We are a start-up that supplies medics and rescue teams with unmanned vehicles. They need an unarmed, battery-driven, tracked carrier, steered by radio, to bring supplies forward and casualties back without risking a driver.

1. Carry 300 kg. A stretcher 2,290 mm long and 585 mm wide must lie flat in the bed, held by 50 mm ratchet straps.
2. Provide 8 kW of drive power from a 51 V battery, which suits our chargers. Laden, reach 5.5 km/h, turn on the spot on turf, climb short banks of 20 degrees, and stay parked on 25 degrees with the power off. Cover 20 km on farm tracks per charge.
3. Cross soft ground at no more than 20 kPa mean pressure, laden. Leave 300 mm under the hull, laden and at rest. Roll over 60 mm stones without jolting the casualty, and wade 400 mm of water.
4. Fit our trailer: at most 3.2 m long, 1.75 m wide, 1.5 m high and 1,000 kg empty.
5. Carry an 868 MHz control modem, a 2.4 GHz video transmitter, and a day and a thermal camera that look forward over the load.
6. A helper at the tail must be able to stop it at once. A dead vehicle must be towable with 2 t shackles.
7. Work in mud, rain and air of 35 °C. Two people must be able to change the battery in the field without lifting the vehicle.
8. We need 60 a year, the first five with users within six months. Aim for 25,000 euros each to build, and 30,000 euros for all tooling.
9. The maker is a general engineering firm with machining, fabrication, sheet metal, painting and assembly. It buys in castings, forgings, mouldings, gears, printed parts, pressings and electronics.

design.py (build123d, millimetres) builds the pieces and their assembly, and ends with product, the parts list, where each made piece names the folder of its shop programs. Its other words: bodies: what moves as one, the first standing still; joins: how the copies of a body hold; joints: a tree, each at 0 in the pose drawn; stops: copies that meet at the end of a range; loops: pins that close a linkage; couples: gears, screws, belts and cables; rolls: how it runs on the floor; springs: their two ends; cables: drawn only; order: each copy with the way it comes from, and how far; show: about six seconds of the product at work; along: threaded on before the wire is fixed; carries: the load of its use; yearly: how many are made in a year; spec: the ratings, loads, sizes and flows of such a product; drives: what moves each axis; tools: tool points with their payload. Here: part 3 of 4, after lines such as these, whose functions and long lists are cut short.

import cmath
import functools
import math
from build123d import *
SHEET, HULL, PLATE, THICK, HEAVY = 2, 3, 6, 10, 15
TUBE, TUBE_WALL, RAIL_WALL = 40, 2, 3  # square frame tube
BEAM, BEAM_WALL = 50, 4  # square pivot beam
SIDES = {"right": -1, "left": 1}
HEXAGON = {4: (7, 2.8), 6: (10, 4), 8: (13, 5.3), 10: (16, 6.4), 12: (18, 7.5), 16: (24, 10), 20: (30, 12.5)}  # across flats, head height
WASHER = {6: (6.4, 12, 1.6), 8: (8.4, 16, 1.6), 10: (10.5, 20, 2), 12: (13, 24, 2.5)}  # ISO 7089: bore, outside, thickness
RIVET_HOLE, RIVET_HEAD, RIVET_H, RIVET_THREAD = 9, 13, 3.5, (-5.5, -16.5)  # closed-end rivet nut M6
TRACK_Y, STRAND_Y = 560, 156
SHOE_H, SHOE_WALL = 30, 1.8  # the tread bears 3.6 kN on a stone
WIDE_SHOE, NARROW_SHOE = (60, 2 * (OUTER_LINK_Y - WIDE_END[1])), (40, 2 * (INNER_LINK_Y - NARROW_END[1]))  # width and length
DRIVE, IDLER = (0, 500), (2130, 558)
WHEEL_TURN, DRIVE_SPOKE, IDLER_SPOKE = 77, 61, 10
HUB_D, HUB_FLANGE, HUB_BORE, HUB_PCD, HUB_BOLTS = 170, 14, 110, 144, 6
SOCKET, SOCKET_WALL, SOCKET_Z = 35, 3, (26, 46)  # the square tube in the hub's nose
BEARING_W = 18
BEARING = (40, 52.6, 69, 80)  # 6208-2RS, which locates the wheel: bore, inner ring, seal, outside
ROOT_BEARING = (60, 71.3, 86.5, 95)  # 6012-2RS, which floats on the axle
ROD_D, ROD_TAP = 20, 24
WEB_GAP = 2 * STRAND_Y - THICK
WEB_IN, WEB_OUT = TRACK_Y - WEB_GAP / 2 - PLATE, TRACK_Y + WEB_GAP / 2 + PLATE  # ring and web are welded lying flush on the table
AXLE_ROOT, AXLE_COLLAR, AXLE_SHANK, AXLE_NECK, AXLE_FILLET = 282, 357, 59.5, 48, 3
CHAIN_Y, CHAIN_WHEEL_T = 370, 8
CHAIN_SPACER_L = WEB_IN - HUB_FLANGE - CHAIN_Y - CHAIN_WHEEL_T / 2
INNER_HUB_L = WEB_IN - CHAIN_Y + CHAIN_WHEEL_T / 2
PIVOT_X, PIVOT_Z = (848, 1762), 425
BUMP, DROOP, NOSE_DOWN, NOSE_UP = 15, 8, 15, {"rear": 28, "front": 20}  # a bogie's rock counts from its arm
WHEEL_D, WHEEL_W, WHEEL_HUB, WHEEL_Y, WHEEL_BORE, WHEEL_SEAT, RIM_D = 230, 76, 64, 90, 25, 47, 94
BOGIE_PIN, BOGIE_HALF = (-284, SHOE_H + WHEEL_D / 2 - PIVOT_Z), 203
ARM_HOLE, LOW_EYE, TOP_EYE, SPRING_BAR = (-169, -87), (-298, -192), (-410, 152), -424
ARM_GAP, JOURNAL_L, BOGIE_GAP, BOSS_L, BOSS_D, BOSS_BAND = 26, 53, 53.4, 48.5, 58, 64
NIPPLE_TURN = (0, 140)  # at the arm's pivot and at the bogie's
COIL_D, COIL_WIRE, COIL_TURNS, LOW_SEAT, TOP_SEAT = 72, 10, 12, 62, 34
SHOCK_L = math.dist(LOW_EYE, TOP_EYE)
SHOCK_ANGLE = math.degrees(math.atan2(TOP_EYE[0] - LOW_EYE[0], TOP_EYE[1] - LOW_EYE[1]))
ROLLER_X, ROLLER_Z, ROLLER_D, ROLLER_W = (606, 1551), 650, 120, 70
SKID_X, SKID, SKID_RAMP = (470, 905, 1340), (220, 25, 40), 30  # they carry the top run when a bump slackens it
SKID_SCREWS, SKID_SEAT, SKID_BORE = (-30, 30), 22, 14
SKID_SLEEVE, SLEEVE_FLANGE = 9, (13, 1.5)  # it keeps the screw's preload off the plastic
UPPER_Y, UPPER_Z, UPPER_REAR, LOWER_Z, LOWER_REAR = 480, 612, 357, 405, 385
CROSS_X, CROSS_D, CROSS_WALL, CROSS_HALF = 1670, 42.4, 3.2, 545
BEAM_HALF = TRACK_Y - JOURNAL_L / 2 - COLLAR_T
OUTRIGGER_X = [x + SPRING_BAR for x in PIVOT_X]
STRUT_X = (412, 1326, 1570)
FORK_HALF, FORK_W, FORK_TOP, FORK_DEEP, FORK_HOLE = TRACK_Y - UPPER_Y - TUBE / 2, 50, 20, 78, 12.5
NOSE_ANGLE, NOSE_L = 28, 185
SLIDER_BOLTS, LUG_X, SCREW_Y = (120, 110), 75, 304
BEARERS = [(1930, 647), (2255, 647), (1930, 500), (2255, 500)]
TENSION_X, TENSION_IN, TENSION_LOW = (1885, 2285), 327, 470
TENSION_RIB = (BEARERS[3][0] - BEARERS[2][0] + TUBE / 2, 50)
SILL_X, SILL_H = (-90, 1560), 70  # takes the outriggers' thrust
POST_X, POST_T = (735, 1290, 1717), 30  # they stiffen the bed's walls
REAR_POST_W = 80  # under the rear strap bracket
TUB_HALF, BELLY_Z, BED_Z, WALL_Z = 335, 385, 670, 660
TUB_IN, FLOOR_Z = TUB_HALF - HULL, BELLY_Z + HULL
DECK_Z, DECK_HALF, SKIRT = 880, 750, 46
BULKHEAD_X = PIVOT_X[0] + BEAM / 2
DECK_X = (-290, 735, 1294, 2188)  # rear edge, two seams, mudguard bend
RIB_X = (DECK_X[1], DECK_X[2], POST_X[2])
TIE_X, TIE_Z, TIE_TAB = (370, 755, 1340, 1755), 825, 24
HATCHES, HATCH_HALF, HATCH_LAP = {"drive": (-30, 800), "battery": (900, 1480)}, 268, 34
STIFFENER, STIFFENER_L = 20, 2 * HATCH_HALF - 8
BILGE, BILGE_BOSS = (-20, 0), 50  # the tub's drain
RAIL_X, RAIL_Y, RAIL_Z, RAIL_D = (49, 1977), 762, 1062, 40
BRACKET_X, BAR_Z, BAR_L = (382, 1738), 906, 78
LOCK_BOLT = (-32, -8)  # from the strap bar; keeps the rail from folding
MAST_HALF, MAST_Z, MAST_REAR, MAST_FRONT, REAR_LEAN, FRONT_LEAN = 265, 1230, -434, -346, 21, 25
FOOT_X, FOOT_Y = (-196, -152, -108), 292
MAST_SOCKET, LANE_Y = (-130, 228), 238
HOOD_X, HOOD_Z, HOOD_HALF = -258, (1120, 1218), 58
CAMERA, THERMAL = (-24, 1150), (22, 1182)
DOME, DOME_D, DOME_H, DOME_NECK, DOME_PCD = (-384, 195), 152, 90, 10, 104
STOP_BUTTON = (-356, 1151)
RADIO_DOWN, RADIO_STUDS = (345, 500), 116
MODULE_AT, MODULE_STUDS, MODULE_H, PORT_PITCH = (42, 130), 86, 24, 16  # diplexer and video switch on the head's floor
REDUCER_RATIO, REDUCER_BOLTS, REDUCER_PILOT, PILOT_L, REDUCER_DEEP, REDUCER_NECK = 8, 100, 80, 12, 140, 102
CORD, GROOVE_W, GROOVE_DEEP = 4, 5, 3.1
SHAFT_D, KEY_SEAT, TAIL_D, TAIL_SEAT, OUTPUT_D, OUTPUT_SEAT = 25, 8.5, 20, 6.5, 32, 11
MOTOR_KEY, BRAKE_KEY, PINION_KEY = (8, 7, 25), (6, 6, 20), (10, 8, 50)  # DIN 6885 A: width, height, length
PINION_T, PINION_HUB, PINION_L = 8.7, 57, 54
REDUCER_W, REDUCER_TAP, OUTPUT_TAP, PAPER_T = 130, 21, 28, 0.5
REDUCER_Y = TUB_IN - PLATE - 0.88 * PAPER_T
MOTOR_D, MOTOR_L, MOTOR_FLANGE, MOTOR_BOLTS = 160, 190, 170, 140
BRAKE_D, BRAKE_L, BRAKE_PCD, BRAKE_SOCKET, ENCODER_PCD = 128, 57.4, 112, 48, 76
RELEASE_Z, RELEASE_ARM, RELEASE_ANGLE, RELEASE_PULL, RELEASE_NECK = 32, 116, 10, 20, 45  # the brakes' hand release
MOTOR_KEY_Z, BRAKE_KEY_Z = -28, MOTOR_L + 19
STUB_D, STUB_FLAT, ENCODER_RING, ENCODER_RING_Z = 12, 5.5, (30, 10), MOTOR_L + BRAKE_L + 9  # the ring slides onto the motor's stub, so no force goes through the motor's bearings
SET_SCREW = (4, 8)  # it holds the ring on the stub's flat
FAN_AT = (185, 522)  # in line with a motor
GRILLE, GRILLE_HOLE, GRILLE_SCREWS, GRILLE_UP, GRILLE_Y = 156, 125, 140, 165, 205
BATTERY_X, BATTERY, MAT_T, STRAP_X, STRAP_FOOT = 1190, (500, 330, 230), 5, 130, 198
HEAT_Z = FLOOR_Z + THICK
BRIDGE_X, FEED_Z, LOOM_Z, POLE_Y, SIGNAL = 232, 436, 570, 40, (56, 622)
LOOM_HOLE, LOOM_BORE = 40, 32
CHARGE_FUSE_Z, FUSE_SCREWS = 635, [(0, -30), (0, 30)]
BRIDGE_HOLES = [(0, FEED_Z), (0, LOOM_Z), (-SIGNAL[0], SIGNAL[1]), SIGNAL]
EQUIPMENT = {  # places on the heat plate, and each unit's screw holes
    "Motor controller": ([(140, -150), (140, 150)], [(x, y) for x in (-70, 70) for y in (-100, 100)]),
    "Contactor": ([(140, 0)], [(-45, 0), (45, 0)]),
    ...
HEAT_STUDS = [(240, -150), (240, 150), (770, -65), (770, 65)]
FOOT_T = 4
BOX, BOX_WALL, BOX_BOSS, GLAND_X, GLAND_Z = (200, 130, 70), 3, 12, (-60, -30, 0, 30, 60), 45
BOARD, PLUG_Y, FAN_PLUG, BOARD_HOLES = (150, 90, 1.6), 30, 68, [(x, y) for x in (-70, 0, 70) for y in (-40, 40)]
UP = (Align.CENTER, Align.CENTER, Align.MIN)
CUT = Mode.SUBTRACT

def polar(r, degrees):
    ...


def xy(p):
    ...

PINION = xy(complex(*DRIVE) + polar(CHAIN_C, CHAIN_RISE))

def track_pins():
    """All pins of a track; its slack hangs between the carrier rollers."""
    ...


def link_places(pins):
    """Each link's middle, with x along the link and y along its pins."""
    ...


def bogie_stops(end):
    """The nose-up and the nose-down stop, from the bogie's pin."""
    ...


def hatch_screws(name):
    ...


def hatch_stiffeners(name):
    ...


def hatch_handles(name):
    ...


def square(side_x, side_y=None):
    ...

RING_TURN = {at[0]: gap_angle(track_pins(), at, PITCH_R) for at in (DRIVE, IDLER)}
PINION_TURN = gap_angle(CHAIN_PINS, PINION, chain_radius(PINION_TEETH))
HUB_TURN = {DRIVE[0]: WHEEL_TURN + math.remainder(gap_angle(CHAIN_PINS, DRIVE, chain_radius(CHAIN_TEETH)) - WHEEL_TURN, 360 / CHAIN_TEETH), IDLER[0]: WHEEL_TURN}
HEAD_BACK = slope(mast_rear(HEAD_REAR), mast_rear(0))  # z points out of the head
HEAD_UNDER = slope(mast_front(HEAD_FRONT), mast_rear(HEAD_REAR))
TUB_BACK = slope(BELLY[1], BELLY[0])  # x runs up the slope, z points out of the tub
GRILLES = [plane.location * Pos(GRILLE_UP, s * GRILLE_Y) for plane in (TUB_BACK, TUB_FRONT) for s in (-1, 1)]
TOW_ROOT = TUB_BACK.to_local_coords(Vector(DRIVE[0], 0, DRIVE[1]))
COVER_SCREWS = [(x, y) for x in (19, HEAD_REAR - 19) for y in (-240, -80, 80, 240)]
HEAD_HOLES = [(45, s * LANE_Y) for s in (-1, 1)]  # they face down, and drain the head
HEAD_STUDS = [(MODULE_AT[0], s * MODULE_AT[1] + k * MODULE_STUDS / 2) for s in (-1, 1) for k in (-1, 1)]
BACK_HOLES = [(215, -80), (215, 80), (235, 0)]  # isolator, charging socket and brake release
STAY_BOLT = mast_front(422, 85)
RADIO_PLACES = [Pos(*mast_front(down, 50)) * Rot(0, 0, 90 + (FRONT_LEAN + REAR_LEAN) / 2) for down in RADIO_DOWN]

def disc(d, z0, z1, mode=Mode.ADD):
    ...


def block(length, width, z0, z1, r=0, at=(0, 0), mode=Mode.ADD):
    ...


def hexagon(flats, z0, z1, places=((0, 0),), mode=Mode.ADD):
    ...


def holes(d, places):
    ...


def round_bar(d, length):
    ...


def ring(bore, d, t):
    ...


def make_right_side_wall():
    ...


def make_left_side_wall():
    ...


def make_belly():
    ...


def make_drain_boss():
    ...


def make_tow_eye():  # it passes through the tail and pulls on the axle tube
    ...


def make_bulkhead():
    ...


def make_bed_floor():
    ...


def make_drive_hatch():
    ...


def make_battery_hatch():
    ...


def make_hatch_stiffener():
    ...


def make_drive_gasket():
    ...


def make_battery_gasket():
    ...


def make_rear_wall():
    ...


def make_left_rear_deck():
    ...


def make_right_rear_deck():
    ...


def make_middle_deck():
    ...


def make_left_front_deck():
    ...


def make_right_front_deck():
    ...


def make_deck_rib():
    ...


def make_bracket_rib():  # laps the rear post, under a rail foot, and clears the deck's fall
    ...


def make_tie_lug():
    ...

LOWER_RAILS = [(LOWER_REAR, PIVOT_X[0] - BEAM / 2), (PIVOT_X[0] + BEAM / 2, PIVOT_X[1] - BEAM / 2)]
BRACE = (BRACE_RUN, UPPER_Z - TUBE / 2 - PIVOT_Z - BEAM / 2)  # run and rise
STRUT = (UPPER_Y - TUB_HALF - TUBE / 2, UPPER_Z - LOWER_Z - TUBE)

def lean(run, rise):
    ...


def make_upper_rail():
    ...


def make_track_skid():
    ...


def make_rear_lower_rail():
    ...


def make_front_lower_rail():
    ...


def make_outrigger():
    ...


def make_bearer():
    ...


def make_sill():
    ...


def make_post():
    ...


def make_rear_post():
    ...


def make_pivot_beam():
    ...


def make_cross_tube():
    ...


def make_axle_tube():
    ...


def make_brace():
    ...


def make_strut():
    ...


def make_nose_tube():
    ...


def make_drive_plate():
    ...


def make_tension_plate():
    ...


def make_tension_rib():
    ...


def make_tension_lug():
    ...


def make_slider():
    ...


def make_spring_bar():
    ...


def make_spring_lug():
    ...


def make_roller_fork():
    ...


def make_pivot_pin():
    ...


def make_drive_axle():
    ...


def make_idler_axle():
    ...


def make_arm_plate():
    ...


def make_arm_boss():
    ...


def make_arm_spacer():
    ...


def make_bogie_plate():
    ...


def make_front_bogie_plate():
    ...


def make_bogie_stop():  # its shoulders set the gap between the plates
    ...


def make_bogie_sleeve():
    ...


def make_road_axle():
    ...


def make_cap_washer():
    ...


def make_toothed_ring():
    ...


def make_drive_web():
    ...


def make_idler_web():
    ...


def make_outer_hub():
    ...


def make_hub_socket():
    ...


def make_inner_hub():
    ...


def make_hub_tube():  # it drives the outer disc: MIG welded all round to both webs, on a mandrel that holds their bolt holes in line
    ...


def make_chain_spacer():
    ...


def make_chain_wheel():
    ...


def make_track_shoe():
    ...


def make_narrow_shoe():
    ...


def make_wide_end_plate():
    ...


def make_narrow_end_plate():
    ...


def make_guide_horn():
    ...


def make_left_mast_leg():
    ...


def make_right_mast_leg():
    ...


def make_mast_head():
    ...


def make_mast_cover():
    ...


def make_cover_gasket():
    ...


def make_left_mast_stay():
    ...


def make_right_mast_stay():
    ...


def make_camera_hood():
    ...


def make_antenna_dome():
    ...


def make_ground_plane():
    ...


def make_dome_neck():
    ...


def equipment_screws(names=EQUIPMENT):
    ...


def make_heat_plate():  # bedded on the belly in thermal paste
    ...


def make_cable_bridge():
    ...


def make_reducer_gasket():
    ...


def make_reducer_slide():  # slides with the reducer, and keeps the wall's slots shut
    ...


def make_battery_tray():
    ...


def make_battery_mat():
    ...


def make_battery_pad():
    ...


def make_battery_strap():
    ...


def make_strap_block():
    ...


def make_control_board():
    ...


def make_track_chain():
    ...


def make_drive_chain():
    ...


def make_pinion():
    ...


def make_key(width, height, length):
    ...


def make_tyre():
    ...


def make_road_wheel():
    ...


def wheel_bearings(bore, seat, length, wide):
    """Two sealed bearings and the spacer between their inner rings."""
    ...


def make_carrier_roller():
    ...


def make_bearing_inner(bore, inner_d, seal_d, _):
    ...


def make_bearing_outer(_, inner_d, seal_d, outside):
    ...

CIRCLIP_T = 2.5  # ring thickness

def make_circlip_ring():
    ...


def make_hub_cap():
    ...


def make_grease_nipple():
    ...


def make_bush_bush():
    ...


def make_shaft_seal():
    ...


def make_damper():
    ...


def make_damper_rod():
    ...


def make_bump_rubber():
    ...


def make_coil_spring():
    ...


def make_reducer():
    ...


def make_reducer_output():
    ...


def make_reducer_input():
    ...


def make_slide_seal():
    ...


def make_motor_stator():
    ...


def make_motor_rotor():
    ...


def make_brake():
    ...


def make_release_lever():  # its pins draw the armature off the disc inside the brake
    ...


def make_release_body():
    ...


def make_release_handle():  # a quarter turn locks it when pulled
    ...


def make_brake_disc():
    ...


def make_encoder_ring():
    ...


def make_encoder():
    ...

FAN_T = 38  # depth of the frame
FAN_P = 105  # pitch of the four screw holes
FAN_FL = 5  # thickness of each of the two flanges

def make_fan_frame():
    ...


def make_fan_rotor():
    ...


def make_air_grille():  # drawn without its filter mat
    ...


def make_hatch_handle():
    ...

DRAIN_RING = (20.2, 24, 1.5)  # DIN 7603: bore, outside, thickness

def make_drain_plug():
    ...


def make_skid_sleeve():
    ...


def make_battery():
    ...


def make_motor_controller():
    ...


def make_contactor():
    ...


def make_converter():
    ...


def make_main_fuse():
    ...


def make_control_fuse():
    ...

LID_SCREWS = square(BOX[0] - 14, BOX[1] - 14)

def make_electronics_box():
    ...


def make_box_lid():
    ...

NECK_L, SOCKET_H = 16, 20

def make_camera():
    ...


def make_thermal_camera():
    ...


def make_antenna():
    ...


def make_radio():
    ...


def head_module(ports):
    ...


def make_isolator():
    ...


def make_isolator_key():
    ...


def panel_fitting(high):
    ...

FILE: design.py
def make_stop_body():
    with BuildPart() as body:
        disc(29.5, 0, 11)
        disc(22, -13, 0)
        disc(18.3, 5.2, 11, CUT)
    return body.part


def make_stop_head():
    with BuildPart() as head:
        disc(30, 17, 29)
        fillet(head.edges().sort_by(Axis.Z)[-1], 6)
        disc(18, 10.2, 17)
    return head.part


def make_stop_contacts():
    with BuildPart() as contacts:
        block(29.5, 29.5, -19, -13, 2)
        block(20, 38, -47, -19)
    return contacts.part


HEAD_RUBBER_HOLE = 20  # hole in the panel
HEAD_RUBBER_T = 2  # panel thickness
HEAD_RUBBER_BORE = 15  # bore, for the cable
HEAD_RUBBER_OD = 25  # flange diameter
HEAD_RUBBER_F = 2  # flange thickness, each side
HEAD_RUBBER_H = 6  # height over all
HEAD_RUBBER_SKIN = 0  # skin that closes the bore at the outer face, 0 if open


def make_head_rubber_grommet():
    with BuildPart() as grommet:
        with Locations((0, 0, HEAD_RUBBER_F / 2), (0, 0, -HEAD_RUBBER_T - HEAD_RUBBER_F / 2)):
            Cylinder(HEAD_RUBBER_OD / 2, HEAD_RUBBER_F)
        fillet(grommet.edges(), 0.4 * HEAD_RUBBER_F)
        with Locations((0, 0, -HEAD_RUBBER_T / 2)):
            Cylinder(HEAD_RUBBER_HOLE / 2, HEAD_RUBBER_T)  # the groove that the panel sits in
        with Locations((0, 0, HEAD_RUBBER_F - HEAD_RUBBER_SKIN)):
            Cylinder(HEAD_RUBBER_BORE / 2, HEAD_RUBBER_H - HEAD_RUBBER_SKIN, align=(Align.CENTER, Align.CENTER, Align.MAX), mode=Mode.SUBTRACT)
        rims = grommet.edges().filter_by(GeomType.CIRCLE).filter_by(lambda e: abs(e.radius - HEAD_RUBBER_BORE / 2) < 0.01).sort_by(Axis.Z)
        fillet(rims[:1] if HEAD_RUBBER_SKIN else rims, 0.2 * HEAD_RUBBER_F)
    return grommet.part


def make_loom_grommet():
    with BuildPart() as grommet:
        for z in (0, -HULL - 2):
            disc(LOOM_HOLE + 5, z, z + 2)
        fillet(grommet.edges(), 0.8)
        disc(LOOM_HOLE, -HULL, 0)
        Hole(LOOM_BORE / 2)
    return grommet.part


# ================================================================ Bought: lashing straps
STRAP_W, STRAP_T, RATCHET_Y, TAIL_Y = 50, 2, -500, -280


def make_strap():
    top = ROD_D / 2 + STRAP_T
    with BuildPart() as strap:
        with BuildSketch(Plane.YZ):
            with Locations((0, top - STRAP_T / 2)):
                Rectangle(2 * RAIL_Y, STRAP_T)
            with Locations((-RAIL_Y, 0), (RAIL_Y, 0)):
                Circle(top)
            with Locations((TAIL_Y, top)):
                SlotOverall(110, 36)  # the rolled-up tail
            holes(ROD_D, [(-RAIL_Y, 0), (RAIL_Y, 0)])
        extrude(amount=STRAP_W / 2, both=True)
    return strap.part


def make_ratchet():
    with BuildPart() as ratchet:
        with BuildSketch(Plane.YZ) as cheek:
            Polygon((-110, -16), (90, -16), (90, 0), (50, 8), (80, 32), (66, 38), (10, 24), (-30, 24), (-110, 2), align=None)
            fillet(cheek.vertices(), 4)
        extrude(amount=STRAP_W / 2 + 4, both=True)
        Box(STRAP_W, 240, 90, mode=CUT)
        for y, z, d in ((-10, 11, 22), (68, 29, 10), (-95, -7, 10), (78, -7, 10)):  # spool, handle, two cross bolts
            with Locations((0, y, z)):
                Cylinder(d / 2, STRAP_W + 14, rotation=(0, 90, 0))
    return ratchet.part


# ================================================================ Bought: fasteners
def make_hex_bolt(d, length):
    flats, high = HEXAGON[d]
    with BuildPart() as bolt:
        hexagon(flats, 0, high)
        Cone(flats / 2 + 1.732 * high, flats / 2, high, align=UP, mode=Mode.INTERSECT)
        disc(d, -length, 0)
    return bolt.part


def make_cap_screw(d, length):
    head, key = {3: (5.5, 2.5), 4: (7, 3), 6: (10, 5), 10: (16, 8), 12: (18, 10)}[d]
    with BuildPart() as screw:
        disc(head, 0, d)
        disc(d, -length, 0)
        hexagon(key, d / 2, d, mode=CUT)
    return screw.part


def make_set_screw(d, length):
    with BuildPart() as screw:
        disc(d, -length, 0)
        chamfer(screw.edges().sort_by(Axis.Z)[0], 0.75)
        hexagon(d / 2, -2.5, 0, mode=CUT)
    return screw.part


def make_button_screw(d, length):
    head, high, key = {2.9: (5.6, 2.4, 2), 6: (10.5, 3.3, 4)}[d]
    with BuildPart() as screw:
        disc(head, 0, high)
        fillet(screw.edges().sort_by(Axis.Z)[-1], 0.25 * head)
        disc(d, -length, 0)
        hexagon(key, high / 3, high, mode=CUT)
    return screw.part


def make_nut(d, high, collar=0):
    with BuildPart() as nut:
        hexagon(HEXAGON[d][0], 0, high)
        if collar:
            disc(0.9 * HEXAGON[d][0], high, high + collar)
        Hole(d / 2)
    return nut.part


def make_rivet_nut():  # drawn without the collar that setting folds behind the sheet
    with BuildPart() as nut:
        disc(RIVET_HEAD, 0, RIVET_H)
        disc(RIVET_HOLE, RIVET_THREAD[1] - 1.5, 0)
        disc(7.2, RIVET_THREAD[0], RIVET_H, CUT)
        disc(6, RIVET_THREAD[1], RIVET_THREAD[0], CUT)
    return nut.part


WELD_STUD_M = 6  # thread, major diameter
WELD_STUD_PITCH = 1  # thread pitch
WELD_STUD_L = 20  # length from the sheet, flange included
WELD_STUD_FLANGE = 7.5  # flange diameter
WELD_STUD_H = 1  # flange thickness, 0.7 to 1.4


def make_weld_stud_stud():
    up = (Align.CENTER, Align.CENTER, Align.MIN)
    with BuildPart() as stud:
        Cylinder(WELD_STUD_FLANGE / 2, WELD_STUD_H, align=up)
        chamfer(stud.edges().group_by(Axis.Z)[-1], 0.25 * WELD_STUD_H)
        Cylinder(WELD_STUD_M / 2 - 0.33 * WELD_STUD_PITCH, 2, align=up)  # plain neck, where the rolled thread runs out
        with Locations((0, 0, 2)):
            Cylinder(WELD_STUD_M / 2, WELD_STUD_L - 2, align=up)  # the thread, at its major diameter
        chamfer(stud.edges().group_by(Axis.Z)[-1], 0.6 * WELD_STUD_PITCH)
    return stud.part


# ================================================================ Where the copies stand
def upright(s, u, t, x=0, z=0, turn=0):
    """A plate drawn in side view, from u to u + t out from the middle on side s."""
    return Pos(x, u + t if s > 0 else -u, z) * Rot(0, -turn, 0) * Rot(90, 0, 0)


def outward(s, x, u, z, turn=0):
    return Pos(x, s * u, z) * Rot(0, -turn, 0) * Rot(-90 * s, 0, 0)


def inward(s, x, u, z, turn=0):
    return outward(-s, x, -u, z, turn)


def across(s, x, u, z, t):
    """A plate drawn in end view, with its x pointing outward."""
    return Plane((x - s * t / 2, s * u, z), x_dir=(0, s, 0), z_dir=(s, 0, 0)).location


def forward(x, y, z):
    return Plane((x, y, z), x_dir=(0, 1, 0), z_dir=(1, 0, 0)).location


def bolt_circle(place, d=HUB_PCD, count=HUB_BOLTS, start=0, z=0):
    return [place * Pos(*xy(polar(d / 2, start + 360 * k / count)), z) for k in range(count)]


def on_arm(x, point=(0, 0), dx=0, dz=0):
    return x + point[0] + dx, PIVOT_Z + point[1] + dz


def pin(s, at, v):
    """Along a pin of the running gear, v outward from the middle of the track."""
    return outward(s, at[0], TRACK_Y + v, at[1])


S, FLIP = list(SIDES.values()), Rot(180, 0, 0)
UNITS = [(s, x) for s in S for x in PIVOT_X]
STATIONS = [(s, on_arm(x, BOGIE_PIN, k * BOGIE_HALF)) for s, x in UNITS for k in (-1, 1)]
ROAD_WHEELS = [pin(s, at, k * WHEEL_Y) * (Rot() if k > 0 else FLIP) for s, at in STATIONS for k in (1, -1)]
TOOTHED = [(s, *at) for s in S for at in (DRIVE, IDLER)]
OUTER_HUBS = [outward(s, x, WEB_OUT, z, HUB_TURN[x]) for s, x, z in TOOTHED]
INNER_HUBS = [inward(s, x, WEB_IN, z, HUB_TURN[x]) for s, x, z in TOOTHED]
ROOT_BEARINGS, BEARINGS = ([outward(s, x, u, z) for s, x, z in TOOTHED] for u in (WEB_IN, WEB_OUT - BEARING_W))

SHOCKS = [Pos(x + LOW_EYE[0], s * TRACK_Y, PIVOT_Z + LOW_EYE[1]) * Rot(0, SHOCK_ANGLE, 0) for s, x in UNITS]
EYES = [(s, on_arm(x, eye)) for s, x in UNITS for eye in (LOW_EYE, TOP_EYE)]
BOSSES = [pin(s, on_arm(x, point), 0) for s, x in UNITS for point in ((0, 0), BOGIE_PIN)]
GREASED = [pin(s, on_arm(x, point), 0) * Rot(0, 0, -s * turn) for s, x in UNITS for point, turn in zip(((0, 0), BOGIE_PIN), NIPPLE_TURN)]
ENDS = dict(zip(PIVOT_X, NOSE_UP))
ROLLERS = [pin(s, (x, ROLLER_Z), 0) for s in S for x in ROLLER_X]
SKID_SEATS = [Pos(x + dx, s * UPPER_Y, UPPER_Z + TUBE / 2 + SKID_SEAT) for s in S for x in SKID_X for dx in SKID_SCREWS]
LINK_PLACES = [Pos(0, s * TRACK_Y, 0) * place for s in S for place in link_places(track_pins())]
NARROW_SHOES, WIDE_SHOES = ([link * Pos(0, 0, -SHOE_H / 2) * Rot(90, 0, 0) for link in LINK_PLACES[k::2]] for k in (0, 1))
REDUCERS = [outward(s, PINION[0], REDUCER_Y, PINION[1]) for s in S]
SLIDES = [outward(s, PINION[0], TUB_IN - PLATE, PINION[1]) for s in S]
REDUCER_SEATS = [outward(s, PINION[0] + x, TUB_HALF + PLATE, PINION[1] + z) for s in S for x, z in square(REDUCER_BOLTS)]
PINIONS = [outward(s, PINION[0], CHAIN_Y, PINION[1], PINION_TURN) for s in S]
MOTORS = [Plane((PINION[0] + REDUCER_NECK, s * (REDUCER_Y - REDUCER_DEEP), PINION[1]), x_dir=(0, 0, 1), z_dir=(1, 0, 0)).location for s in S]
FANS = [Plane((BULKHEAD_X - FAN_T, s * FAN_AT[0], FAN_AT[1]), x_dir=(0, 0, -s), z_dir=(1, 0, 0)).location for s in S]
BRACKETS = [(s, x, k) for s in S for x in BRACKET_X for k in (-1, 1)]
FEET = [(x, s * FOOT_Y) for s in S for x in FOOT_X]
HATCH_SCREWS = [p for name in HATCHES for p in hatch_screws(name)]
HATCH_Z, BATTERY_Z = BED_Z + RIVET_H, FLOOR_Z + SHEET + MAT_T
STRAP_FEET = [(BATTERY_X + x, y) for x, y in square(2 * STRAP_X, 2 * STRAP_FOOT)]
LEFT_WEB = Pos(0, MAST_HALF, 0) * Plane.XZ.location  # z points into the leg
RADIO_SCREWS = [LEFT_WEB * place * Pos(k * RADIO_STUDS / 2, 0) for place in RADIO_PLACES for k in (-1, 1)]
MODULE_SCREWS = [HEAD_UNDER.location * Pos(*p) * FLIP for p in HEAD_STUDS]
STOP_PLACE = outward(1, STOP_BUTTON[0], MAST_HALF, STOP_BUTTON[1])
DOME_PLACE = Pos(*DOME, MAST_Z + DOME_NECK)
BOX_PLACE = Pos(*EQUIPMENT["Electronics box"][0][0], HEAT_Z)
ISOLATOR, CHARGER, RELEASE = (TUB_BACK.location * Pos(*p) for p in BACK_HOLES)
MAST_SOCKETS = [Pos(MAST_SOCKET[0], s * MAST_SOCKET[1], BED_Z) for s in S]
STAYS = [outward(s, STAY_BOLT[0], MAST_HALF, STAY_BOLT[1]) for s in S]
LOCK_BOLTS = [across(k, x + k * (BAR_L / 2 + 2 * PLATE), k * s * (RAIL_Y + LOCK_BOLT[0]), BAR_Z + LOCK_BOLT[1], 0) for s, x, k in BRACKETS]
LUG_FACE = IDLER[0] + LUG_X

PLACES = {
    **{f"{side.title()} side wall": [upright(s, TUB_IN, HULL)] for side, s in SIDES.items()},
    "Belly": [Pos()],
    "Drain boss": [Pos(*BILGE, BELLY_Z - HEAVY)],
    "Drain ring": [Pos(*BILGE, BELLY_Z - HEAVY) * FLIP],
    "Drain plug": [Pos(*BILGE, BELLY_Z - HEAVY - DRAIN_RING[2]) * FLIP],
    "Tow eye": [TUB_BACK.location * Plane((TOW_ROOT.X, -HEAVY / 2, 0), x_dir=(0, 0, 1), z_dir=(0, 1, 0)).location],
    "Bulkhead": [forward(BULKHEAD_X, 0, 0)],
    "Bed floor": [Pos(0, 0, BED_Z - HULL)],
    "Rear wall": [forward(DECK_X[0] - SHEET, 0, 0)],
    **{f"{side} {end} deck": [Pos(0, 0, DECK_Z - SHEET)] for side in ("Right", "Left") for end in ("rear", "front")},
    "Middle deck": [Pos((DECK_X[1] + DECK_X[2]) / 2, 0, DECK_Z - SHEET) * Rot(0, 0, 90 - 90 * s) for s in S],
    "Deck rib": [across(s, x, TUB_HALF + POST_T, DECK_Z - SHEET, HULL) for s in S for x in RIB_X],
    "Bracket rib": [across(s, BRACKET_X[0] + k * (REAR_POST_W + HULL) / 2, TUB_HALF, DECK_Z - SHEET, HULL) for s in S for k in (-1, 1)],
    "Tie lug": [across(-s, x, -TUB_IN, TIE_Z, PLATE) for s in S for x in TIE_X],
    "Drive gasket": [Pos(0, 0, BED_Z)],
    "Battery gasket": [Pos(0, 0, BED_Z)],
    "Drive hatch": [Pos(0, 0, HATCH_Z)],
    "Battery hatch": [Pos(0, 0, HATCH_Z)],
    "Hatch stiffener": [outward(1, x, -STIFFENER_L / 2, HATCH_Z - STIFFENER / 2) for name in HATCHES for x in hatch_stiffeners(name)],
    "Hatch handle": [Pos(*p, HATCH_Z + HULL) * Rot(0, 0, turn) for name in HATCHES for p, turn in zip(hatch_handles(name), (0, 180))],
    "Hatch screw": [Pos(*p, HATCH_Z + HULL) for p in HATCH_SCREWS],
    "Floor nut": [Pos(*p, BED_Z) for p in HATCH_SCREWS + FEET],

    "Upper rail": [forward(UPPER_REAR, s * UPPER_Y, UPPER_Z) for s in S],
    "Track skid": [forward(x - SKID[0] / 2, s * UPPER_Y, UPPER_Z + (TUBE + SKID[2]) / 2) * Rot(0, 0, 90) for s in S for x in SKID_X],
    "Skid sleeve": SKID_SEATS,
    "Skid screw": [seat * Pos(0, 0, SLEEVE_FLANGE[1]) for seat in SKID_SEATS],
    "Rear lower rail": [forward(LOWER_RAILS[0][0], s * (TUB_HALF + TUBE / 2), LOWER_Z) for s in S],
    "Front lower rail": [forward(LOWER_RAILS[1][0], s * (TUB_HALF + TUBE / 2), LOWER_Z) for s in S],
    "Outrigger": [outward(s, x, TUB_HALF, UPPER_Z) for s in S for x in OUTRIGGER_X],
    "Bearer": [outward(1, x, -TENSION_IN, z) for x, z in BEARERS],
    "Sill": [forward(SILL_X[0], s * (TUB_IN - TUBE / 2), BED_Z - HULL - SILL_H / 2) for s in S],
    "Post": [Pos(x, s * (TUB_HALF + POST_T / 2), LOWER_Z + TUBE / 2) for s in S for x in POST_X],
    "Rear post": [Pos(BRACKET_X[0], s * (TUB_HALF + POST_T / 2), UPPER_Z + TUBE / 2) for s in S],
    "Pivot beam": [outward(1, x, -BEAM_HALF, PIVOT_Z) for x in PIVOT_X],
    "Cross tube": [outward(1, CROSS_X, -CROSS_HALF, UPPER_Z)],
    "Axle tube": [outward(1, DRIVE[0], -AXLE_COLLAR, DRIVE[1])],
    "Brace": [Pos(x, s * UPPER_Y, PIVOT_Z + BEAM / 2) * Rot(0, 0, 180) * Rot(0, lean(*BRACE), 0) for s, x in UNITS],
    "Strut": [Pos(x, s * (TUB_HALF + TUBE / 2), LOWER_Z + TUBE / 2) * Rot(0, 0, 90 * s) * Rot(0, lean(*STRUT), 0) for s in S for x in STRUT_X],
    "Nose tube": [Pos(PIVOT_X[1] + BEAM / 2, s * (TENSION_IN + HEAVY + TUBE / 2), PIVOT_Z) * Rot(0, 90 - NOSE_ANGLE, 0) for s in S],
    "Drive plate": [upright(s, TUB_HALF, PLATE) for s in S],
    "Drive axle": [outward(s, DRIVE[0], AXLE_ROOT, DRIVE[1]) for s in S],
    "Pivot pin": [outward(s, x, BEAM_HALF, PIVOT_Z) for s, x in UNITS],
    "Spring bar": [outward(s, x + SPRING_BAR, UPPER_Y - TUBE / 2, UPPER_Z) for s, x in UNITS],
    "Spring lug": [upright(s, TRACK_Y + v, PLATE, x + SPRING_BAR, UPPER_Z) for s, x in UNITS for v in (-ARM_GAP / 2 - PLATE, ARM_GAP / 2)],
    "Roller fork": [Pos(x, s * TRACK_Y, ROLLER_Z) for s in S for x in ROLLER_X],

    "Tension plate": [upright(s, TENSION_IN, HEAVY) for s in S],
    "Tension rib": [Pos((BEARERS[2][0] + BEARERS[3][0]) / 2, s * (TENSION_IN - TENSION_RIB[1] / 2), BEARERS[2][1] - TUBE / 2 - PLATE) for s in S],
    "Tension lug": [across(-s, LUG_FACE + THICK / 2, -TENSION_IN, IDLER[1], THICK) for s in S],
    "Slider": [upright(s, TENSION_IN + HEAVY, HEAVY, *IDLER) for s in S],
    "Idler axle": [outward(s, IDLER[0], AXLE_ROOT, IDLER[1]) for s in S],
    "Slider bolt": [inward(s, IDLER[0] + x, TENSION_IN - WASHER[12][2], IDLER[1] + z) for s in S for x, z in square(*SLIDER_BOLTS)],
    "Slider washer": [inward(s, IDLER[0] + x, TENSION_IN, IDLER[1] + z) for s in S for x, z in square(*SLIDER_BOLTS)],
    "Tension screw": [forward(LUG_FACE + THICK, s * SCREW_Y, IDLER[1]) for s in S],
    "Tension nut": [forward(LUG_FACE - 0.3, s * SCREW_Y, IDLER[1]) * FLIP for s in S],

    "Arm plate": [upright(s, TRACK_Y + v, PLATE, x, PIVOT_Z) for s, x in UNITS for v in (-ARM_GAP / 2 - PLATE, ARM_GAP / 2)],
    "Arm boss": GREASED,
    "Grease nipple": [boss * Rot(0, 90, 0) * Pos(0, 0, BOSS_BAND / 2) for boss in GREASED],
    "Arm spacer": [pin(s, on_arm(x, ARM_HOLE), -ARM_GAP / 2 - PLATE) for s, x in UNITS],
    "Bush": [boss * way * Pos(0, 0, BOSS_L / 2) for boss in BOSSES for way in (FLIP, Rot())],
    "Cap washer": [pin(s, on_arm(x), JOURNAL_L / 2) for s, x in UNITS] + [pin(s, on_arm(x, BOGIE_PIN), BOGIE_GAP / 2 + PLATE) for s, x in UNITS]
    + OUTER_HUBS + [pinion * Pos(0, 0, PINION_L / 2) for pinion in PINIONS],
    "Pivot screw": [pin(s, on_arm(x), JOURNAL_L / 2 + PLATE) for s, x in UNITS],
    **{name: [upright(s, TRACK_Y + v, PLATE, *on_arm(x, BOGIE_PIN)) for s in S for v in (-BOGIE_GAP / 2 - PLATE, BOGIE_GAP / 2)] for name, x in zip(("Bogie plate", "Front bogie plate"), PIVOT_X)},
    "Bogie stop": [pin(s, on_arm(x, BOGIE_PIN, *stop), 0) for s, x in UNITS for stop in bogie_stops(ENDS[x])],
    "Bogie sleeve": BOSSES[1::2],
    "Bogie bolt": [boss * Pos(0, 0, BOGIE_GAP / 2 + 2 * PLATE) for boss in BOSSES[1::2]],
    "Bogie nut": [boss * FLIP * Pos(0, 0, BOGIE_GAP / 2 + PLATE) for boss in BOSSES[1::2]],
    "Road axle": [pin(s, at, 0) for s, at in STATIONS],
    "Road wheel": ROAD_WHEELS,
    "Tyre": ROAD_WHEELS,
    "Wheel bearings": ROAD_WHEELS,
    "Wheel washer": [wheel * Pos(0, 0, WHEEL_HUB / 2) for wheel in ROAD_WHEELS],
    "Wheel bolt": [wheel * Pos(0, 0, WHEEL_HUB / 2 + 2.5) for wheel in ROAD_WHEELS],
    "Damper": SHOCKS,
    "Damper rod": [shock * Pos(0, 0, SHOCK_L) for shock in SHOCKS],
    "Bump rubber": [shock * Pos(0, 0, SHOCK_L - TOP_SEAT) for shock in SHOCKS],
    "Coil spring": [shock * Pos(0, 0, LOW_SEAT) for shock in SHOCKS],
    "Damper bolt": [pin(s, at, ARM_GAP / 2 + PLATE) for s, at in EYES],
    "Damper nut": [pin(s, at, -ARM_GAP / 2 - PLATE) * FLIP for s, at in EYES],
    "Carrier roller": ROLLERS,
    "Roller bearings": ROLLERS,
    "Roller bolt": [roller * Pos(0, 0, FORK_HALF) for roller in ROLLERS],
    "Roller nut": [roller * FLIP * Pos(0, 0, FORK_HALF) for roller in ROLLERS],

    "Toothed ring": [upright(s, TRACK_Y + k * STRAND_Y - THICK / 2, THICK, x, z, RING_TURN[x]) for s, x, z in TOOTHED for k in (-1, 1)],
    "Drive web": [upright(s, u, PLATE, *DRIVE, HUB_TURN[DRIVE[0]]) for s in S for u in (WEB_IN, WEB_OUT - PLATE)],
    "Idler web": [upright(s, u, PLATE, *IDLER, WHEEL_TURN) for s in S for u in (WEB_IN, WEB_OUT - PLATE)],
    "Outer hub": OUTER_HUBS,
    "Hub socket": [hub * Pos(0, 0, SOCKET_Z[0]) for hub in OUTER_HUBS],
    "Hub cap": [hub * Pos(0, 0, SOCKET_Z[0] - 1) for hub in OUTER_HUBS],
    "Inner hub": INNER_HUBS,
    "Hub tube": [hub * Pos(0, 0, -PLATE - WEB_GAP) for hub in OUTER_HUBS],
    "Hub bolt": [p for hub in OUTER_HUBS + INNER_HUBS[1::2] for p in bolt_circle(hub, z=HUB_FLANGE)],
    "Hub nut": [p * FLIP for hubs in zip(INNER_HUBS, OUTER_HUBS) for hub in hubs for p in bolt_circle(hub, z=-PLATE)],
    "Bearing inner ring": BEARINGS,
    "Bearing outer ring": BEARINGS,
    "Bearing circlip": [hub * Pos(0, 0, -BEARING_W - CIRCLIP_T) for hub in OUTER_HUBS],
    "Root bearing inner ring": ROOT_BEARINGS,
    "Root bearing outer ring": ROOT_BEARINGS,
    "Shaft seal": [hub * Pos(0, 0, INNER_HUB_L - 0.5) * FLIP for hub in INNER_HUBS],
    "Axle screw": [hub * Pos(0, 0, PLATE) for hub in OUTER_HUBS],
    "Chain wheel": [hub * Pos(0, 0, HUB_FLANGE + CHAIN_SPACER_L) for hub in INNER_HUBS[::2]],
    "Chain spacer": [p for hub in INNER_HUBS[::2] for p in bolt_circle(hub, z=HUB_FLANGE)],
    "Chain wheel bolt": [p for hub in INNER_HUBS[::2] for p in bolt_circle(hub, z=INNER_HUB_L)],

    "Track chain": [Pos(0, s * TRACK_Y, 0) for s in S],
    "Track shoe": [shoe * Pos(0, 0, -WIDE_SHOE[1] / 2) for shoe in WIDE_SHOES],
    "Narrow shoe": [shoe * Pos(0, 0, -NARROW_SHOE[1] / 2) for shoe in NARROW_SHOES],
    "Wide end plate": [shoe * way * Pos(0, 0, WIDE_SHOE[1] / 2) for way in (Rot(), FLIP) for shoe in WIDE_SHOES],
    "Narrow end plate": [shoe * way * Pos(0, 0, NARROW_SHOE[1] / 2) for way in (Rot(), FLIP) for shoe in NARROW_SHOES],
    "Guide horn": LINK_PLACES,

    "Drive chain": [Pos(DRIVE[0], s * CHAIN_Y, DRIVE[1]) for s in S],
    "Pinion": PINIONS,
    "Pinion key": [pinion * Pos(OUTPUT_SEAT, 0, 0) * Rot(0, 90, 0) for pinion in PINIONS],
    "Pinion bolt": [pinion * Pos(0, 0, PINION_L / 2 + PLATE) for pinion in PINIONS],
    "Reducer": REDUCERS,
    "Reducer gasket": [outward(s, PINION[0], (REDUCER_Y + TUB_IN - PLATE - PAPER_T) / 2, PINION[1]) for s in S],
    "Reducer slide": SLIDES,
    "Slide seal": [plate * Pos(0, 0, PLATE - GROOVE_DEEP + CORD / 2) for plate in SLIDES],
    "Reducer output": [outward(s, PINION[0], REDUCER_Y, PINION[1], PINION_TURN) for s in S],
    "Reducer input": MOTORS,
    "Reducer washer": REDUCER_SEATS,
    "Reducer bolt": [seat * Pos(0, 0, WASHER[10][2]) for seat in REDUCER_SEATS],
    "Motor stator": MOTORS,
    "Motor rotor": MOTORS,
    "Motor screw": [motor * Pos(*p, 14) for motor in MOTORS for p in square(MOTOR_BOLTS)],
    "Motor key": [motor * Pos(KEY_SEAT, 0, MOTOR_KEY_Z) * Rot(0, 90, 0) for motor in MOTORS],
    "Brake key": [motor * Pos(TAIL_SEAT, 0, BRAKE_KEY_Z) * Rot(0, 90, 0) for motor in MOTORS],
    "Brake": [motor * Pos(0, 0, MOTOR_L) for motor in MOTORS],
    "Brake disc": [motor * Pos(0, 0, MOTOR_L) for motor in MOTORS],
    "Brake screw": [p for motor in MOTORS for p in bolt_circle(motor, BRAKE_PCD, 3, 60, MOTOR_L + BRAKE_L)],
    "Release lever": [motor * Pos(0, 0, MOTOR_L + RELEASE_Z) for motor in MOTORS],
    "Release body": [RELEASE],
    "Release handle": [RELEASE],
    "Encoder": [motor * Pos(0, 0, MOTOR_L + BRAKE_L) for motor in MOTORS],
    "Encoder ring": [motor * Pos(0, 0, ENCODER_RING_Z) for motor in MOTORS],
    "Ring set screw": [motor * Pos(STUB_FLAT + SET_SCREW[1], 0, ENCODER_RING_Z) * Rot(0, 90, 0) for motor in MOTORS],
    "Encoder screw": [p for motor in MOTORS for p in bolt_circle(motor, ENCODER_PCD, 2, 90, MOTOR_L + BRAKE_L + FOOT_T)],

    "Fan frame": FANS,
    "Fan rotor": FANS,
    "Fan screw": [fan * Pos(*p, FAN_T + HULL) for fan in FANS for p in square(FAN_P)],
    "Fan nut": [fan * Pos(*p, FAN_T - FAN_FL) * FLIP for fan in FANS for p in square(FAN_P)],
    "Air grille": GRILLES,
    "Grille screw": [grille * Pos(*p, FOOT_T) for grille in GRILLES for p in square(GRILLE_SCREWS)],

    "Battery tray": [Pos(BATTERY_X, 0, FLOOR_Z)],
    "Battery mat": [Pos(BATTERY_X, 0, FLOOR_Z + SHEET)],
    "Battery": [Pos(BATTERY_X, 0, BATTERY_Z)],
    "Battery pad": [Pos(BATTERY_X + k * STRAP_X, 0, BATTERY_Z + BATTERY[2]) for k in (-1, 1)],
    "Battery strap": [Pos(BATTERY_X + k * STRAP_X, 0, HEAT_Z) for k in (-1, 1)],
    "Strap block": [Pos(*p, FLOOR_Z) for p in STRAP_FEET],
    "Battery bolt": [Pos(*p, HEAT_Z + HULL) for p in STRAP_FEET],
    "Heat plate": [Pos(0, 0, FLOOR_Z)],
    "Belly stud": [Pos(*p, FLOOR_Z) for p in HEAT_STUDS],
    "Stud washer": [Pos(*p, HEAT_Z) for p in HEAT_STUDS],
    "Stud nut": [Pos(*p, HEAT_Z + WASHER[6][2]) for p in HEAT_STUDS],
    **{name: [Pos(*p, HEAT_Z) for p in places] for name, (places, _) in EQUIPMENT.items()},
    "Equipment screw": [Pos(*p, HEAT_Z + (HULL if name == "Cable bridge" else FOOT_T)) for name in EQUIPMENT for p in equipment_screws([name])],
    "Control board": [BOX_PLACE * Pos(0, 0, BOX_BOSS)],
    "Board screw": [BOX_PLACE * Pos(*p, BOX_BOSS + BOARD[2]) for p in BOARD_HOLES],
    "Box lid": [BOX_PLACE * Pos(0, 0, BOX[2])],
    "Lid screw": [BOX_PLACE * Pos(*p, BOX[2] + FOOT_T) for p in LID_SCREWS],
    "Isolator": [ISOLATOR * Pos(0, 0, -HULL)],
    "Isolator key": [ISOLATOR * Pos(0, 0, -HULL)],
    "Charging socket": [CHARGER],
    "Charge fuse": [forward(BULKHEAD_X + HULL, 0, CHARGE_FUSE_Z) * Rot(0, 0, -90)],
    "Fuse screw": [forward(BULKHEAD_X + HULL + FOOT_T, y, CHARGE_FUSE_Z) for _, y in FUSE_SCREWS],
    "Mast socket": MAST_SOCKETS,
    "Loom grommet": [forward(BRIDGE_X + HULL, *p) for p in BRIDGE_HOLES] + [forward(BULKHEAD_X + HULL, s * POLE_Y, LOOM_Z) for s in S],

    "Left mast leg": [Pos(0, MAST_HALF, 0)],
    "Right mast leg": [Pos(0, -MAST_HALF, 0)],
    "Mast head": [Pos()],
    "Cover gasket": [HEAD_BACK.location],
    "Mast cover": [HEAD_BACK.location * Pos(0, 0, RIVET_H)],
    "Cover screw": [HEAD_BACK.location * Pos(*p, RIVET_H + SHEET) for p in COVER_SCREWS],
    "Cover nut": [HEAD_BACK.location * Pos(*p) for p in COVER_SCREWS],
    "Mast bolt": [Pos(*p, BED_Z + RIVET_H + HULL) for p in FEET],
    "Right mast stay": [Pos()],
    "Left mast stay": [Pos()],
    "Stay washer": STAYS,
    "Stay bolt": [stay * FLIP * Pos(0, 0, HULL) for stay in STAYS],
    "Stay nut": [stay * Pos(0, 0, WASHER[8][2] + HULL) for stay in STAYS],
    "Camera hood": [forward(HOOD_X - SHEET, 0, 0)],
    "Camera": [forward(HOOD_X, *CAMERA)],
    "Thermal camera": [forward(HOOD_X, *THERMAL)],
    "Dome neck": [Pos(*DOME, MAST_Z)],
    "Ground plane": [DOME_PLACE],
    "Antenna": [DOME_PLACE * Pos(0, 0, SHEET)],
    "Antenna dome": [DOME_PLACE * Pos(0, 0, SHEET)],
    "Dome screw": bolt_circle(DOME_PLACE * FLIP, DOME_PCD, 2),
    "Panel nut": [*[forward(HOOD_X - SHEET, *p) * FLIP for p in (CAMERA, THERMAL)], Pos(*DOME, MAST_Z - SHEET) * FLIP, ISOLATOR,
                  *[place * Pos(0, 0, -HULL) * FLIP for place in (CHARGER, RELEASE, *MAST_SOCKETS)]],
    "Radio modem": [LEFT_WEB * RADIO_PLACES[0] * Pos(0, 0, HULL)],
    "Video transmitter": [LEFT_WEB * RADIO_PLACES[1] * Pos(0, 0, HULL)],
    **{name: [HEAD_UNDER.location * Pos(MODULE_AT[0], s * MODULE_AT[1], -SHEET) * FLIP * Rot(0, 0, 90)] for name, s in zip(("Video switch", "Diplexer"), S)},
    "Radio stud": RADIO_SCREWS + MODULE_SCREWS,
    "Radio nut": [stud * Pos(0, 0, HULL + 2) for stud in RADIO_SCREWS] + [stud * Pos(0, 0, SHEET + 2) for stud in MODULE_SCREWS],
    "Stop button body": [STOP_PLACE],
    "Stop button head": [STOP_PLACE],
    "Stop button contacts": [STOP_PLACE],
    "Stop button nut": [STOP_PLACE * Pos(0, 0, -HULL) * FLIP],
    "Head grommet": [HEAD_UNDER.location * Pos(*p) for p in HEAD_HOLES],

    "Rail": [forward(RAIL_X[0], s * RAIL_Y, RAIL_Z) for s in S],
    "Rail plug": [forward(x, s * RAIL_Y, RAIL_Z) * way for x, way in zip(RAIL_X, (FLIP, Rot())) for s in S],
    "Rail foot": [across(s, x + k * (BAR_L + PLATE) / 2, DECK_HALF, DECK_Z, PLATE) for s, x, k in BRACKETS],
    "Rail upright": [across(s, x + k * (BAR_L + 3 * PLATE) / 2, RAIL_Y, BAR_Z, PLATE) for s, x, k in BRACKETS],
    "Rail bolt": [across(k, x + k * (BAR_L / 2 + 2 * PLATE), k * s * RAIL_Y, BAR_Z, 0) for s, x, k in BRACKETS],
    "Lock bolt": LOCK_BOLTS,
    "Lock nut": [bolt * FLIP * Pos(0, 0, 2 * PLATE) for bolt in LOCK_BOLTS],
    "Strap bar": [forward(x - BAR_L / 2, s * RAIL_Y, BAR_Z) for s in S for x in BRACKET_X],
    "Lashing strap": [Pos(x, 0, BAR_Z) for x in BRACKET_X],
    "Strap ratchet": [Pos(x, RATCHET_Y, BAR_Z + ROD_D / 2 + STRAP_T) for x in BRACKET_X],
}


def copies(name, piece):
    return [place * piece for place in PLACES[name]]


if __name__ == "__main__":
    assembly = Compound(children=[
        *copies("Right side wall", make_right_side_wall()),  # Right side wall
        *copies("Left side wall", make_left_side_wall()),  # Left side wall
        *copies("Belly", make_belly()),  # Belly
        *copies("Drain boss", make_drain_boss()),  # Drain boss
        *copies("Drain ring", ring(*DRAIN_RING)),  # Drain ring
        *copies("Drain plug", make_drain_plug()),  # Drain plug
        *copies("Tow eye", make_tow_eye()),  # Tow eye
        *copies("Bulkhead", make_bulkhead()),  # Bulkhead
        *copies("Bed floor", make_bed_floor()),  # Bed floor
        *copies("Rear wall", make_rear_wall()),  # Rear wall
        *copies("Right rear deck", make_right_rear_deck()),  # Right rear deck
        *copies("Right front deck", make_right_front_deck()),  # Right front deck
        *copies("Left rear deck", make_left_rear_deck()),  # Left rear deck
        *copies("Left front deck", make_left_front_deck()),  # Left front deck
        *copies("Middle deck", make_middle_deck()),  # Middle deck
        *copies("Deck rib", make_deck_rib()),  # Deck rib
        *copies("Bracket rib", make_bracket_rib()),  # Bracket rib
        *copies("Tie lug", make_tie_lug()),  # Tie lug
        *copies("Drive gasket", make_drive_gasket()),  # Drive gasket
        *copies("Battery gasket", make_battery_gasket()),  # Battery gasket
        *copies("Drive hatch", make_drive_hatch()),  # Drive hatch
        *copies("Battery hatch", make_battery_hatch()),  # Battery hatch
        *copies("Hatch stiffener", make_hatch_stiffener()),  # Hatch stiffener
        *copies("Hatch handle", make_hatch_handle()),  # Hatch handle
        *copies("Hatch screw", make_button_screw(6, 20)),  # Hatch screw
        *copies("Floor nut", make_rivet_nut()),  # Floor nut
        *copies("Upper rail", make_upper_rail()),  # Upper rail
        *copies("Track skid", make_track_skid()),  # Track skid
        *copies("Skid sleeve", make_skid_sleeve()),  # Skid sleeve
        *copies("Skid screw", make_cap_screw(6, 30)),  # Skid screw
        *copies("Rear lower rail", make_rear_lower_rail()),  # Rear lower rail
        *copies("Front lower rail", make_front_lower_rail()),  # Front lower rail
        *copies("Outrigger", make_outrigger()),  # Outrigger
        *copies("Bearer", make_bearer()),  # Bearer
        *copies("Sill", make_sill()),  # Sill
        *copies("Post", make_post()),  # Post
        *copies("Rear post", make_rear_post()),  # Rear post
        *copies("Pivot beam", make_pivot_beam()),  # Pivot beam
        *copies("Cross tube", make_cross_tube()),  # Cross tube
        *copies("Axle tube", make_axle_tube()),  # Axle tube
        *copies("Brace", make_brace()),  # Brace
        *copies("Strut", make_strut()),  # Strut
        *copies("Nose tube", make_nose_tube()),  # Nose tube
        *copies("Drive plate", make_drive_plate()),  # Drive plate
        *copies("Drive axle", make_drive_axle()),  # Drive axle
        *copies("Pivot pin", make_pivot_pin()),  # Pivot pin
        *copies("Spring bar", make_spring_bar()),  # Spring bar
        *copies("Spring lug", make_spring_lug()),  # Spring lug
        *copies("Roller fork", make_roller_fork()),  # Roller fork
        *copies("Tension plate", make_tension_plate()),  # Tension plate
        *copies("Tension rib", make_tension_rib()),  # Tension rib
        *copies("Tension lug", make_tension_lug()),  # Tension lug
        *copies("Slider", make_slider()),  # Slider
        *copies("Idler axle", make_idler_axle()),  # Idler axle
        *copies("Slider bolt", make_hex_bolt(12, 30)),  # Slider bolt
        *copies("Slider washer", ring(*WASHER[12])),  # Slider washer
        *copies("Tension screw", make_hex_bolt(16, 180)),  # Tension screw
        *copies("Tension nut", make_nut(16, 14.8, 4.8)),  # Tension nut
        *copies("Arm plate", make_arm_plate()),  # Arm plate
        *copies("Arm boss", make_arm_boss()),  # Arm boss
        *copies("Grease nipple", make_grease_nipple()),  # Grease nipple
        *copies("Arm spacer", make_arm_spacer()),  # Arm spacer
        *copies("Bush", make_bush_bush()),  # Bush
        *copies("Cap washer", make_cap_washer()),  # Cap washer
        *copies("Pivot screw", make_cap_screw(12, 30)),  # Pivot screw
        *copies("Bogie plate", make_bogie_plate()),  # Bogie plate
        *copies("Front bogie plate", make_front_bogie_plate()),  # Front bogie plate
        *copies("Bogie stop", make_bogie_stop()),  # Bogie stop
        *copies("Bogie sleeve", make_bogie_sleeve()),  # Bogie sleeve
        *copies("Bogie bolt", make_cap_screw(12, 90)),  # Bogie bolt
        *copies("Bogie nut", make_nut(12, 10.8, 3.6)),  # Bogie nut
        *copies("Road axle", make_road_axle()),  # Road axle
        *copies("Road wheel", make_road_wheel()),  # Road wheel
        *copies("Tyre", make_tyre()),  # Tyre
        *copies("Wheel bearings", wheel_bearings(WHEEL_BORE, WHEEL_SEAT, WHEEL_HUB, WHEEL_HUB - 2)),  # Wheel bearings
        *copies("Wheel washer", ring(10.5, 30, 2.5)),  # Wheel washer
        *copies("Wheel bolt", make_hex_bolt(10, 20)),  # Wheel bolt
        *copies("Damper", make_damper()),  # Damper
        *copies("Damper rod", make_damper_rod()),  # Damper rod
        *copies("Bump rubber", make_bump_rubber()),  # Bump rubber
        *copies("Coil spring", make_coil_spring()),  # Coil spring
        *copies("Damper bolt", make_hex_bolt(12, 55)),  # Damper bolt
        *copies("Damper nut", make_nut(12, 10.8, 3.6)),  # Damper nut
        *copies("Carrier roller", make_carrier_roller()),  # Carrier roller
        *copies("Roller bearings", wheel_bearings(12.1, 32, 2 * (FORK_HALF - PLATE), ROLLER_W)),  # Roller bearings
        *copies("Roller bolt", make_hex_bolt(12, 140)),  # Roller bolt

        *copies("Roller nut", make_nut(12, 10.8, 3.6)),  # Roller nut
        *copies("Toothed ring", make_toothed_ring()),  # Toothed ring
        *copies("Drive web", make_drive_web()),  # Drive web
        *copies("Idler web", make_idler_web()),  # Idler web
        *copies("Outer hub", make_outer_hub()),  # Outer hub
        *copies("Hub socket", make_hub_socket()),  # Hub socket
        *copies("Hub cap", make_hub_cap()),  # Hub cap
        *copies("Inner hub", make_inner_hub()),  # Inner hub
        *copies("Hub tube", make_hub_tube()),  # Hub tube
        *copies("Hub bolt", make_cap_screw(10, 40)),  # Hub bolt
        *copies("Hub nut", make_nut(10, 8.4, 3)),  # Hub nut
        *copies("Bearing inner ring", make_bearing_inner(*BEARING)),  # Bearing inner ring
        *copies("Bearing outer ring", make_bearing_outer(*BEARING)),  # Bearing outer ring
        *copies("Bearing circlip", make_circlip_ring()),  # Bearing circlip
        *copies("Root bearing inner ring", make_bearing_inner(*ROOT_BEARING)),  # Root bearing inner ring
        *copies("Root bearing outer ring", make_bearing_outer(*ROOT_BEARING)),  # Root bearing outer ring
        *copies("Shaft seal", make_shaft_seal()),  # Shaft seal
        *copies("Axle screw", make_cap_screw(12, 30)),  # Axle screw
        *copies("Chain wheel", make_chain_wheel()),  # Chain wheel
        *copies("Chain spacer", make_chain_spacer()),  # Chain spacer
        *copies("Chain wheel bolt", make_hex_bolt(10, 60)),  # Chain wheel bolt
        *copies("Track chain", make_track_chain()),  # Track chain
        *copies("Track shoe", make_track_shoe()),  # Track shoe
        *copies("Narrow shoe", make_narrow_shoe()),  # Narrow shoe
        *copies("Wide end plate", make_wide_end_plate()),  # Wide end plate
        *copies("Narrow end plate", make_narrow_end_plate()),  # Narrow end plate
        *copies("Guide horn", make_guide_horn()),  # Guide horn
        *copies("Drive chain", make_drive_chain()),  # Drive chain
        *copies("Pinion", make_pinion()),  # Pinion
        *copies("Pinion key", make_key(*PINION_KEY)),  # Pinion key
        *copies("Pinion bolt", make_hex_bolt(12, 25)),  # Pinion bolt
        *copies("Reducer", make_reducer()),  # Reducer
        *copies("Reducer gasket", make_reducer_gasket()),  # Reducer gasket
        *copies("Reducer slide", make_reducer_slide()),  # Reducer slide
        *copies("Slide seal", make_slide_seal()),  # Slide seal
        *copies("Reducer output", make_reducer_output()),  # Reducer output
        *copies("Reducer input", make_reducer_input()),  # Reducer input
        *copies("Reducer washer", ring(*WASHER[10])),  # Reducer washer
        *copies("Reducer bolt", make_hex_bolt(10, 35)),  # Reducer bolt
        *copies("Motor stator", make_motor_stator()),  # Motor stator
        *copies("Motor rotor", make_motor_rotor()),  # Motor rotor
        *copies("Motor screw", make_cap_screw(10, 30)),  # Motor screw
        *copies("Motor key", make_key(*MOTOR_KEY)),  # Motor key
        *copies("Brake key", make_key(*BRAKE_KEY)),  # Brake key
        *copies("Brake", make_brake()),  # Brake
        *copies("Brake disc", make_brake_disc()),  # Brake disc
        *copies("Brake screw", make_cap_screw(6, 70)),  # Brake screw
        *copies("Release lever", make_release_lever()),  # Release lever
        *copies("Release body", make_release_body()),  # Release body
        *copies("Release handle", make_release_handle()),  # Release handle
        *copies("Encoder", make_encoder()),  # Encoder
        *copies("Encoder ring", make_encoder_ring()),  # Encoder ring
        *copies("Ring set screw", make_set_screw(*SET_SCREW)),  # Ring set screw
        *copies("Encoder screw", make_cap_screw(4, 12)),  # Encoder screw
        *copies("Fan frame", make_fan_frame()),  # Fan frame
        *copies("Fan rotor", make_fan_rotor()),  # Fan rotor
        *copies("Fan screw", make_cap_screw(4, 16)),  # Fan screw
        *copies("Fan nut", make_nut(4, 3.2, 1.8)),  # Fan nut
        *copies("Air grille", make_air_grille()),  # Air grille
        *copies("Grille screw", make_cap_screw(4, 12)),  # Grille screw
        *copies("Battery tray", make_battery_tray()),  # Battery tray
        *copies("Battery mat", make_battery_mat()),  # Battery mat
        *copies("Battery", make_battery()),  # Battery
        *copies("Battery pad", make_battery_pad()),  # Battery pad
        *copies("Battery strap", make_battery_strap()),  # Battery strap
        *copies("Strap block", make_strap_block()),  # Strap block
        *copies("Battery bolt", make_cap_screw(6, 12)),  # Battery bolt
        *copies("Heat plate", make_heat_plate()),  # Heat plate
        *copies("Belly stud", make_weld_stud_stud()),  # Belly stud
        *copies("Stud washer", ring(*WASHER[6])),  # Stud washer
        *copies("Stud nut", make_nut(6, 5.2, 1.8)),  # Stud nut
        *copies("Motor controller", make_motor_controller()),  # Motor controller
        *copies("Contactor", make_contactor()),  # Contactor
        *copies("Control fuse", make_control_fuse()),  # Control fuse
        *copies("Cable bridge", make_cable_bridge()),  # Cable bridge
        *copies("Converter", make_converter()),  # Converter
        *copies("Electronics box", make_electronics_box()),  # Electronics box
        *copies("Main fuse", make_main_fuse()),  # Main fuse
        *copies("Equipment screw", make_cap_screw(6, 12)),  # Equipment screw
        *copies("Control board", make_control_board()),  # Control board
        *copies("Board screw", make_cap_screw(3, 8)),  # Board screw
        *copies("Box lid", make_box_lid()),  # Box lid
        *copies("Lid screw", make_cap_screw(4, 12)),  # Lid screw
        *copies("Isolator", make_isolator()),  # Isolator
        *copies("Isolator key", make_isolator_key()),  # Isolator key
        *copies("Charging socket", panel_fitting(SOCKET_H)),  # Charging socket
        *copies("Charge fuse", make_control_fuse()),  # Charge fuse
        *copies("Fuse screw", make_cap_screw(6, 12)),  # Fuse screw
        *copies("Mast socket", panel_fitting(SOCKET_H)),  # Mast socket
        *copies("Loom grommet", make_loom_grommet()),  # Loom grommet
        *copies("Left mast leg", make_left_mast_leg()),  # Left mast leg
        *copies("Right mast leg", make_right_mast_leg()),  # Right mast leg
        *copies("Mast head", make_mast_head()),  # Mast head
        *copies("Cover gasket", make_cover_gasket()),  # Cover gasket
        *copies("Mast cover", make_mast_cover()),  # Mast cover
        *copies("Cover screw", make_button_screw(6, 20)),  # Cover screw
        *copies("Cover nut", make_rivet_nut()),  # Cover nut
        *copies("Mast bolt", make_hex_bolt(6, 20)),  # Mast bolt
        *copies("Right mast stay", make_right_mast_stay()),  # Right mast stay
        *copies("Left mast stay", make_left_mast_stay()),  # Left mast stay
        *copies("Stay washer", ring(*WASHER[8])),  # Stay washer
        *copies("Stay bolt", make_hex_bolt(8, 20)),  # Stay bolt
        *copies("Stay nut", make_nut(8, 6.8, 2.4)),  # Stay nut
        *copies("Camera hood", make_camera_hood()),  # Camera hood
        *copies("Camera", make_camera()),  # Camera
        *copies("Thermal camera", make_thermal_camera()),  # Thermal camera
        *copies("Dome neck", make_dome_neck()),  # Dome neck
        *copies("Ground plane", make_ground_plane()),  # Ground plane
        *copies("Antenna", make_antenna()),  # Antenna
        *copies("Antenna dome", make_antenna_dome()),  # Antenna dome
        *copies("Dome screw", make_button_screw(2.9, 9.5)),  # Dome screw
        *copies("Panel nut", make_nut(20, 10)),  # Panel nut
        *copies("Radio modem", make_radio()),  # Radio modem
        *copies("Video transmitter", make_radio()),  # Video transmitter
        *copies("Video switch", head_module(4)),  # Video switch
        *copies("Diplexer", head_module(3)),  # Diplexer
        *copies("Radio stud", round_bar(4, 12)),  # Radio stud
        *copies("Radio nut", make_nut(4, 3.2, 1.8)),  # Radio nut
        *copies("Stop button body", make_stop_body()),  # Stop button body
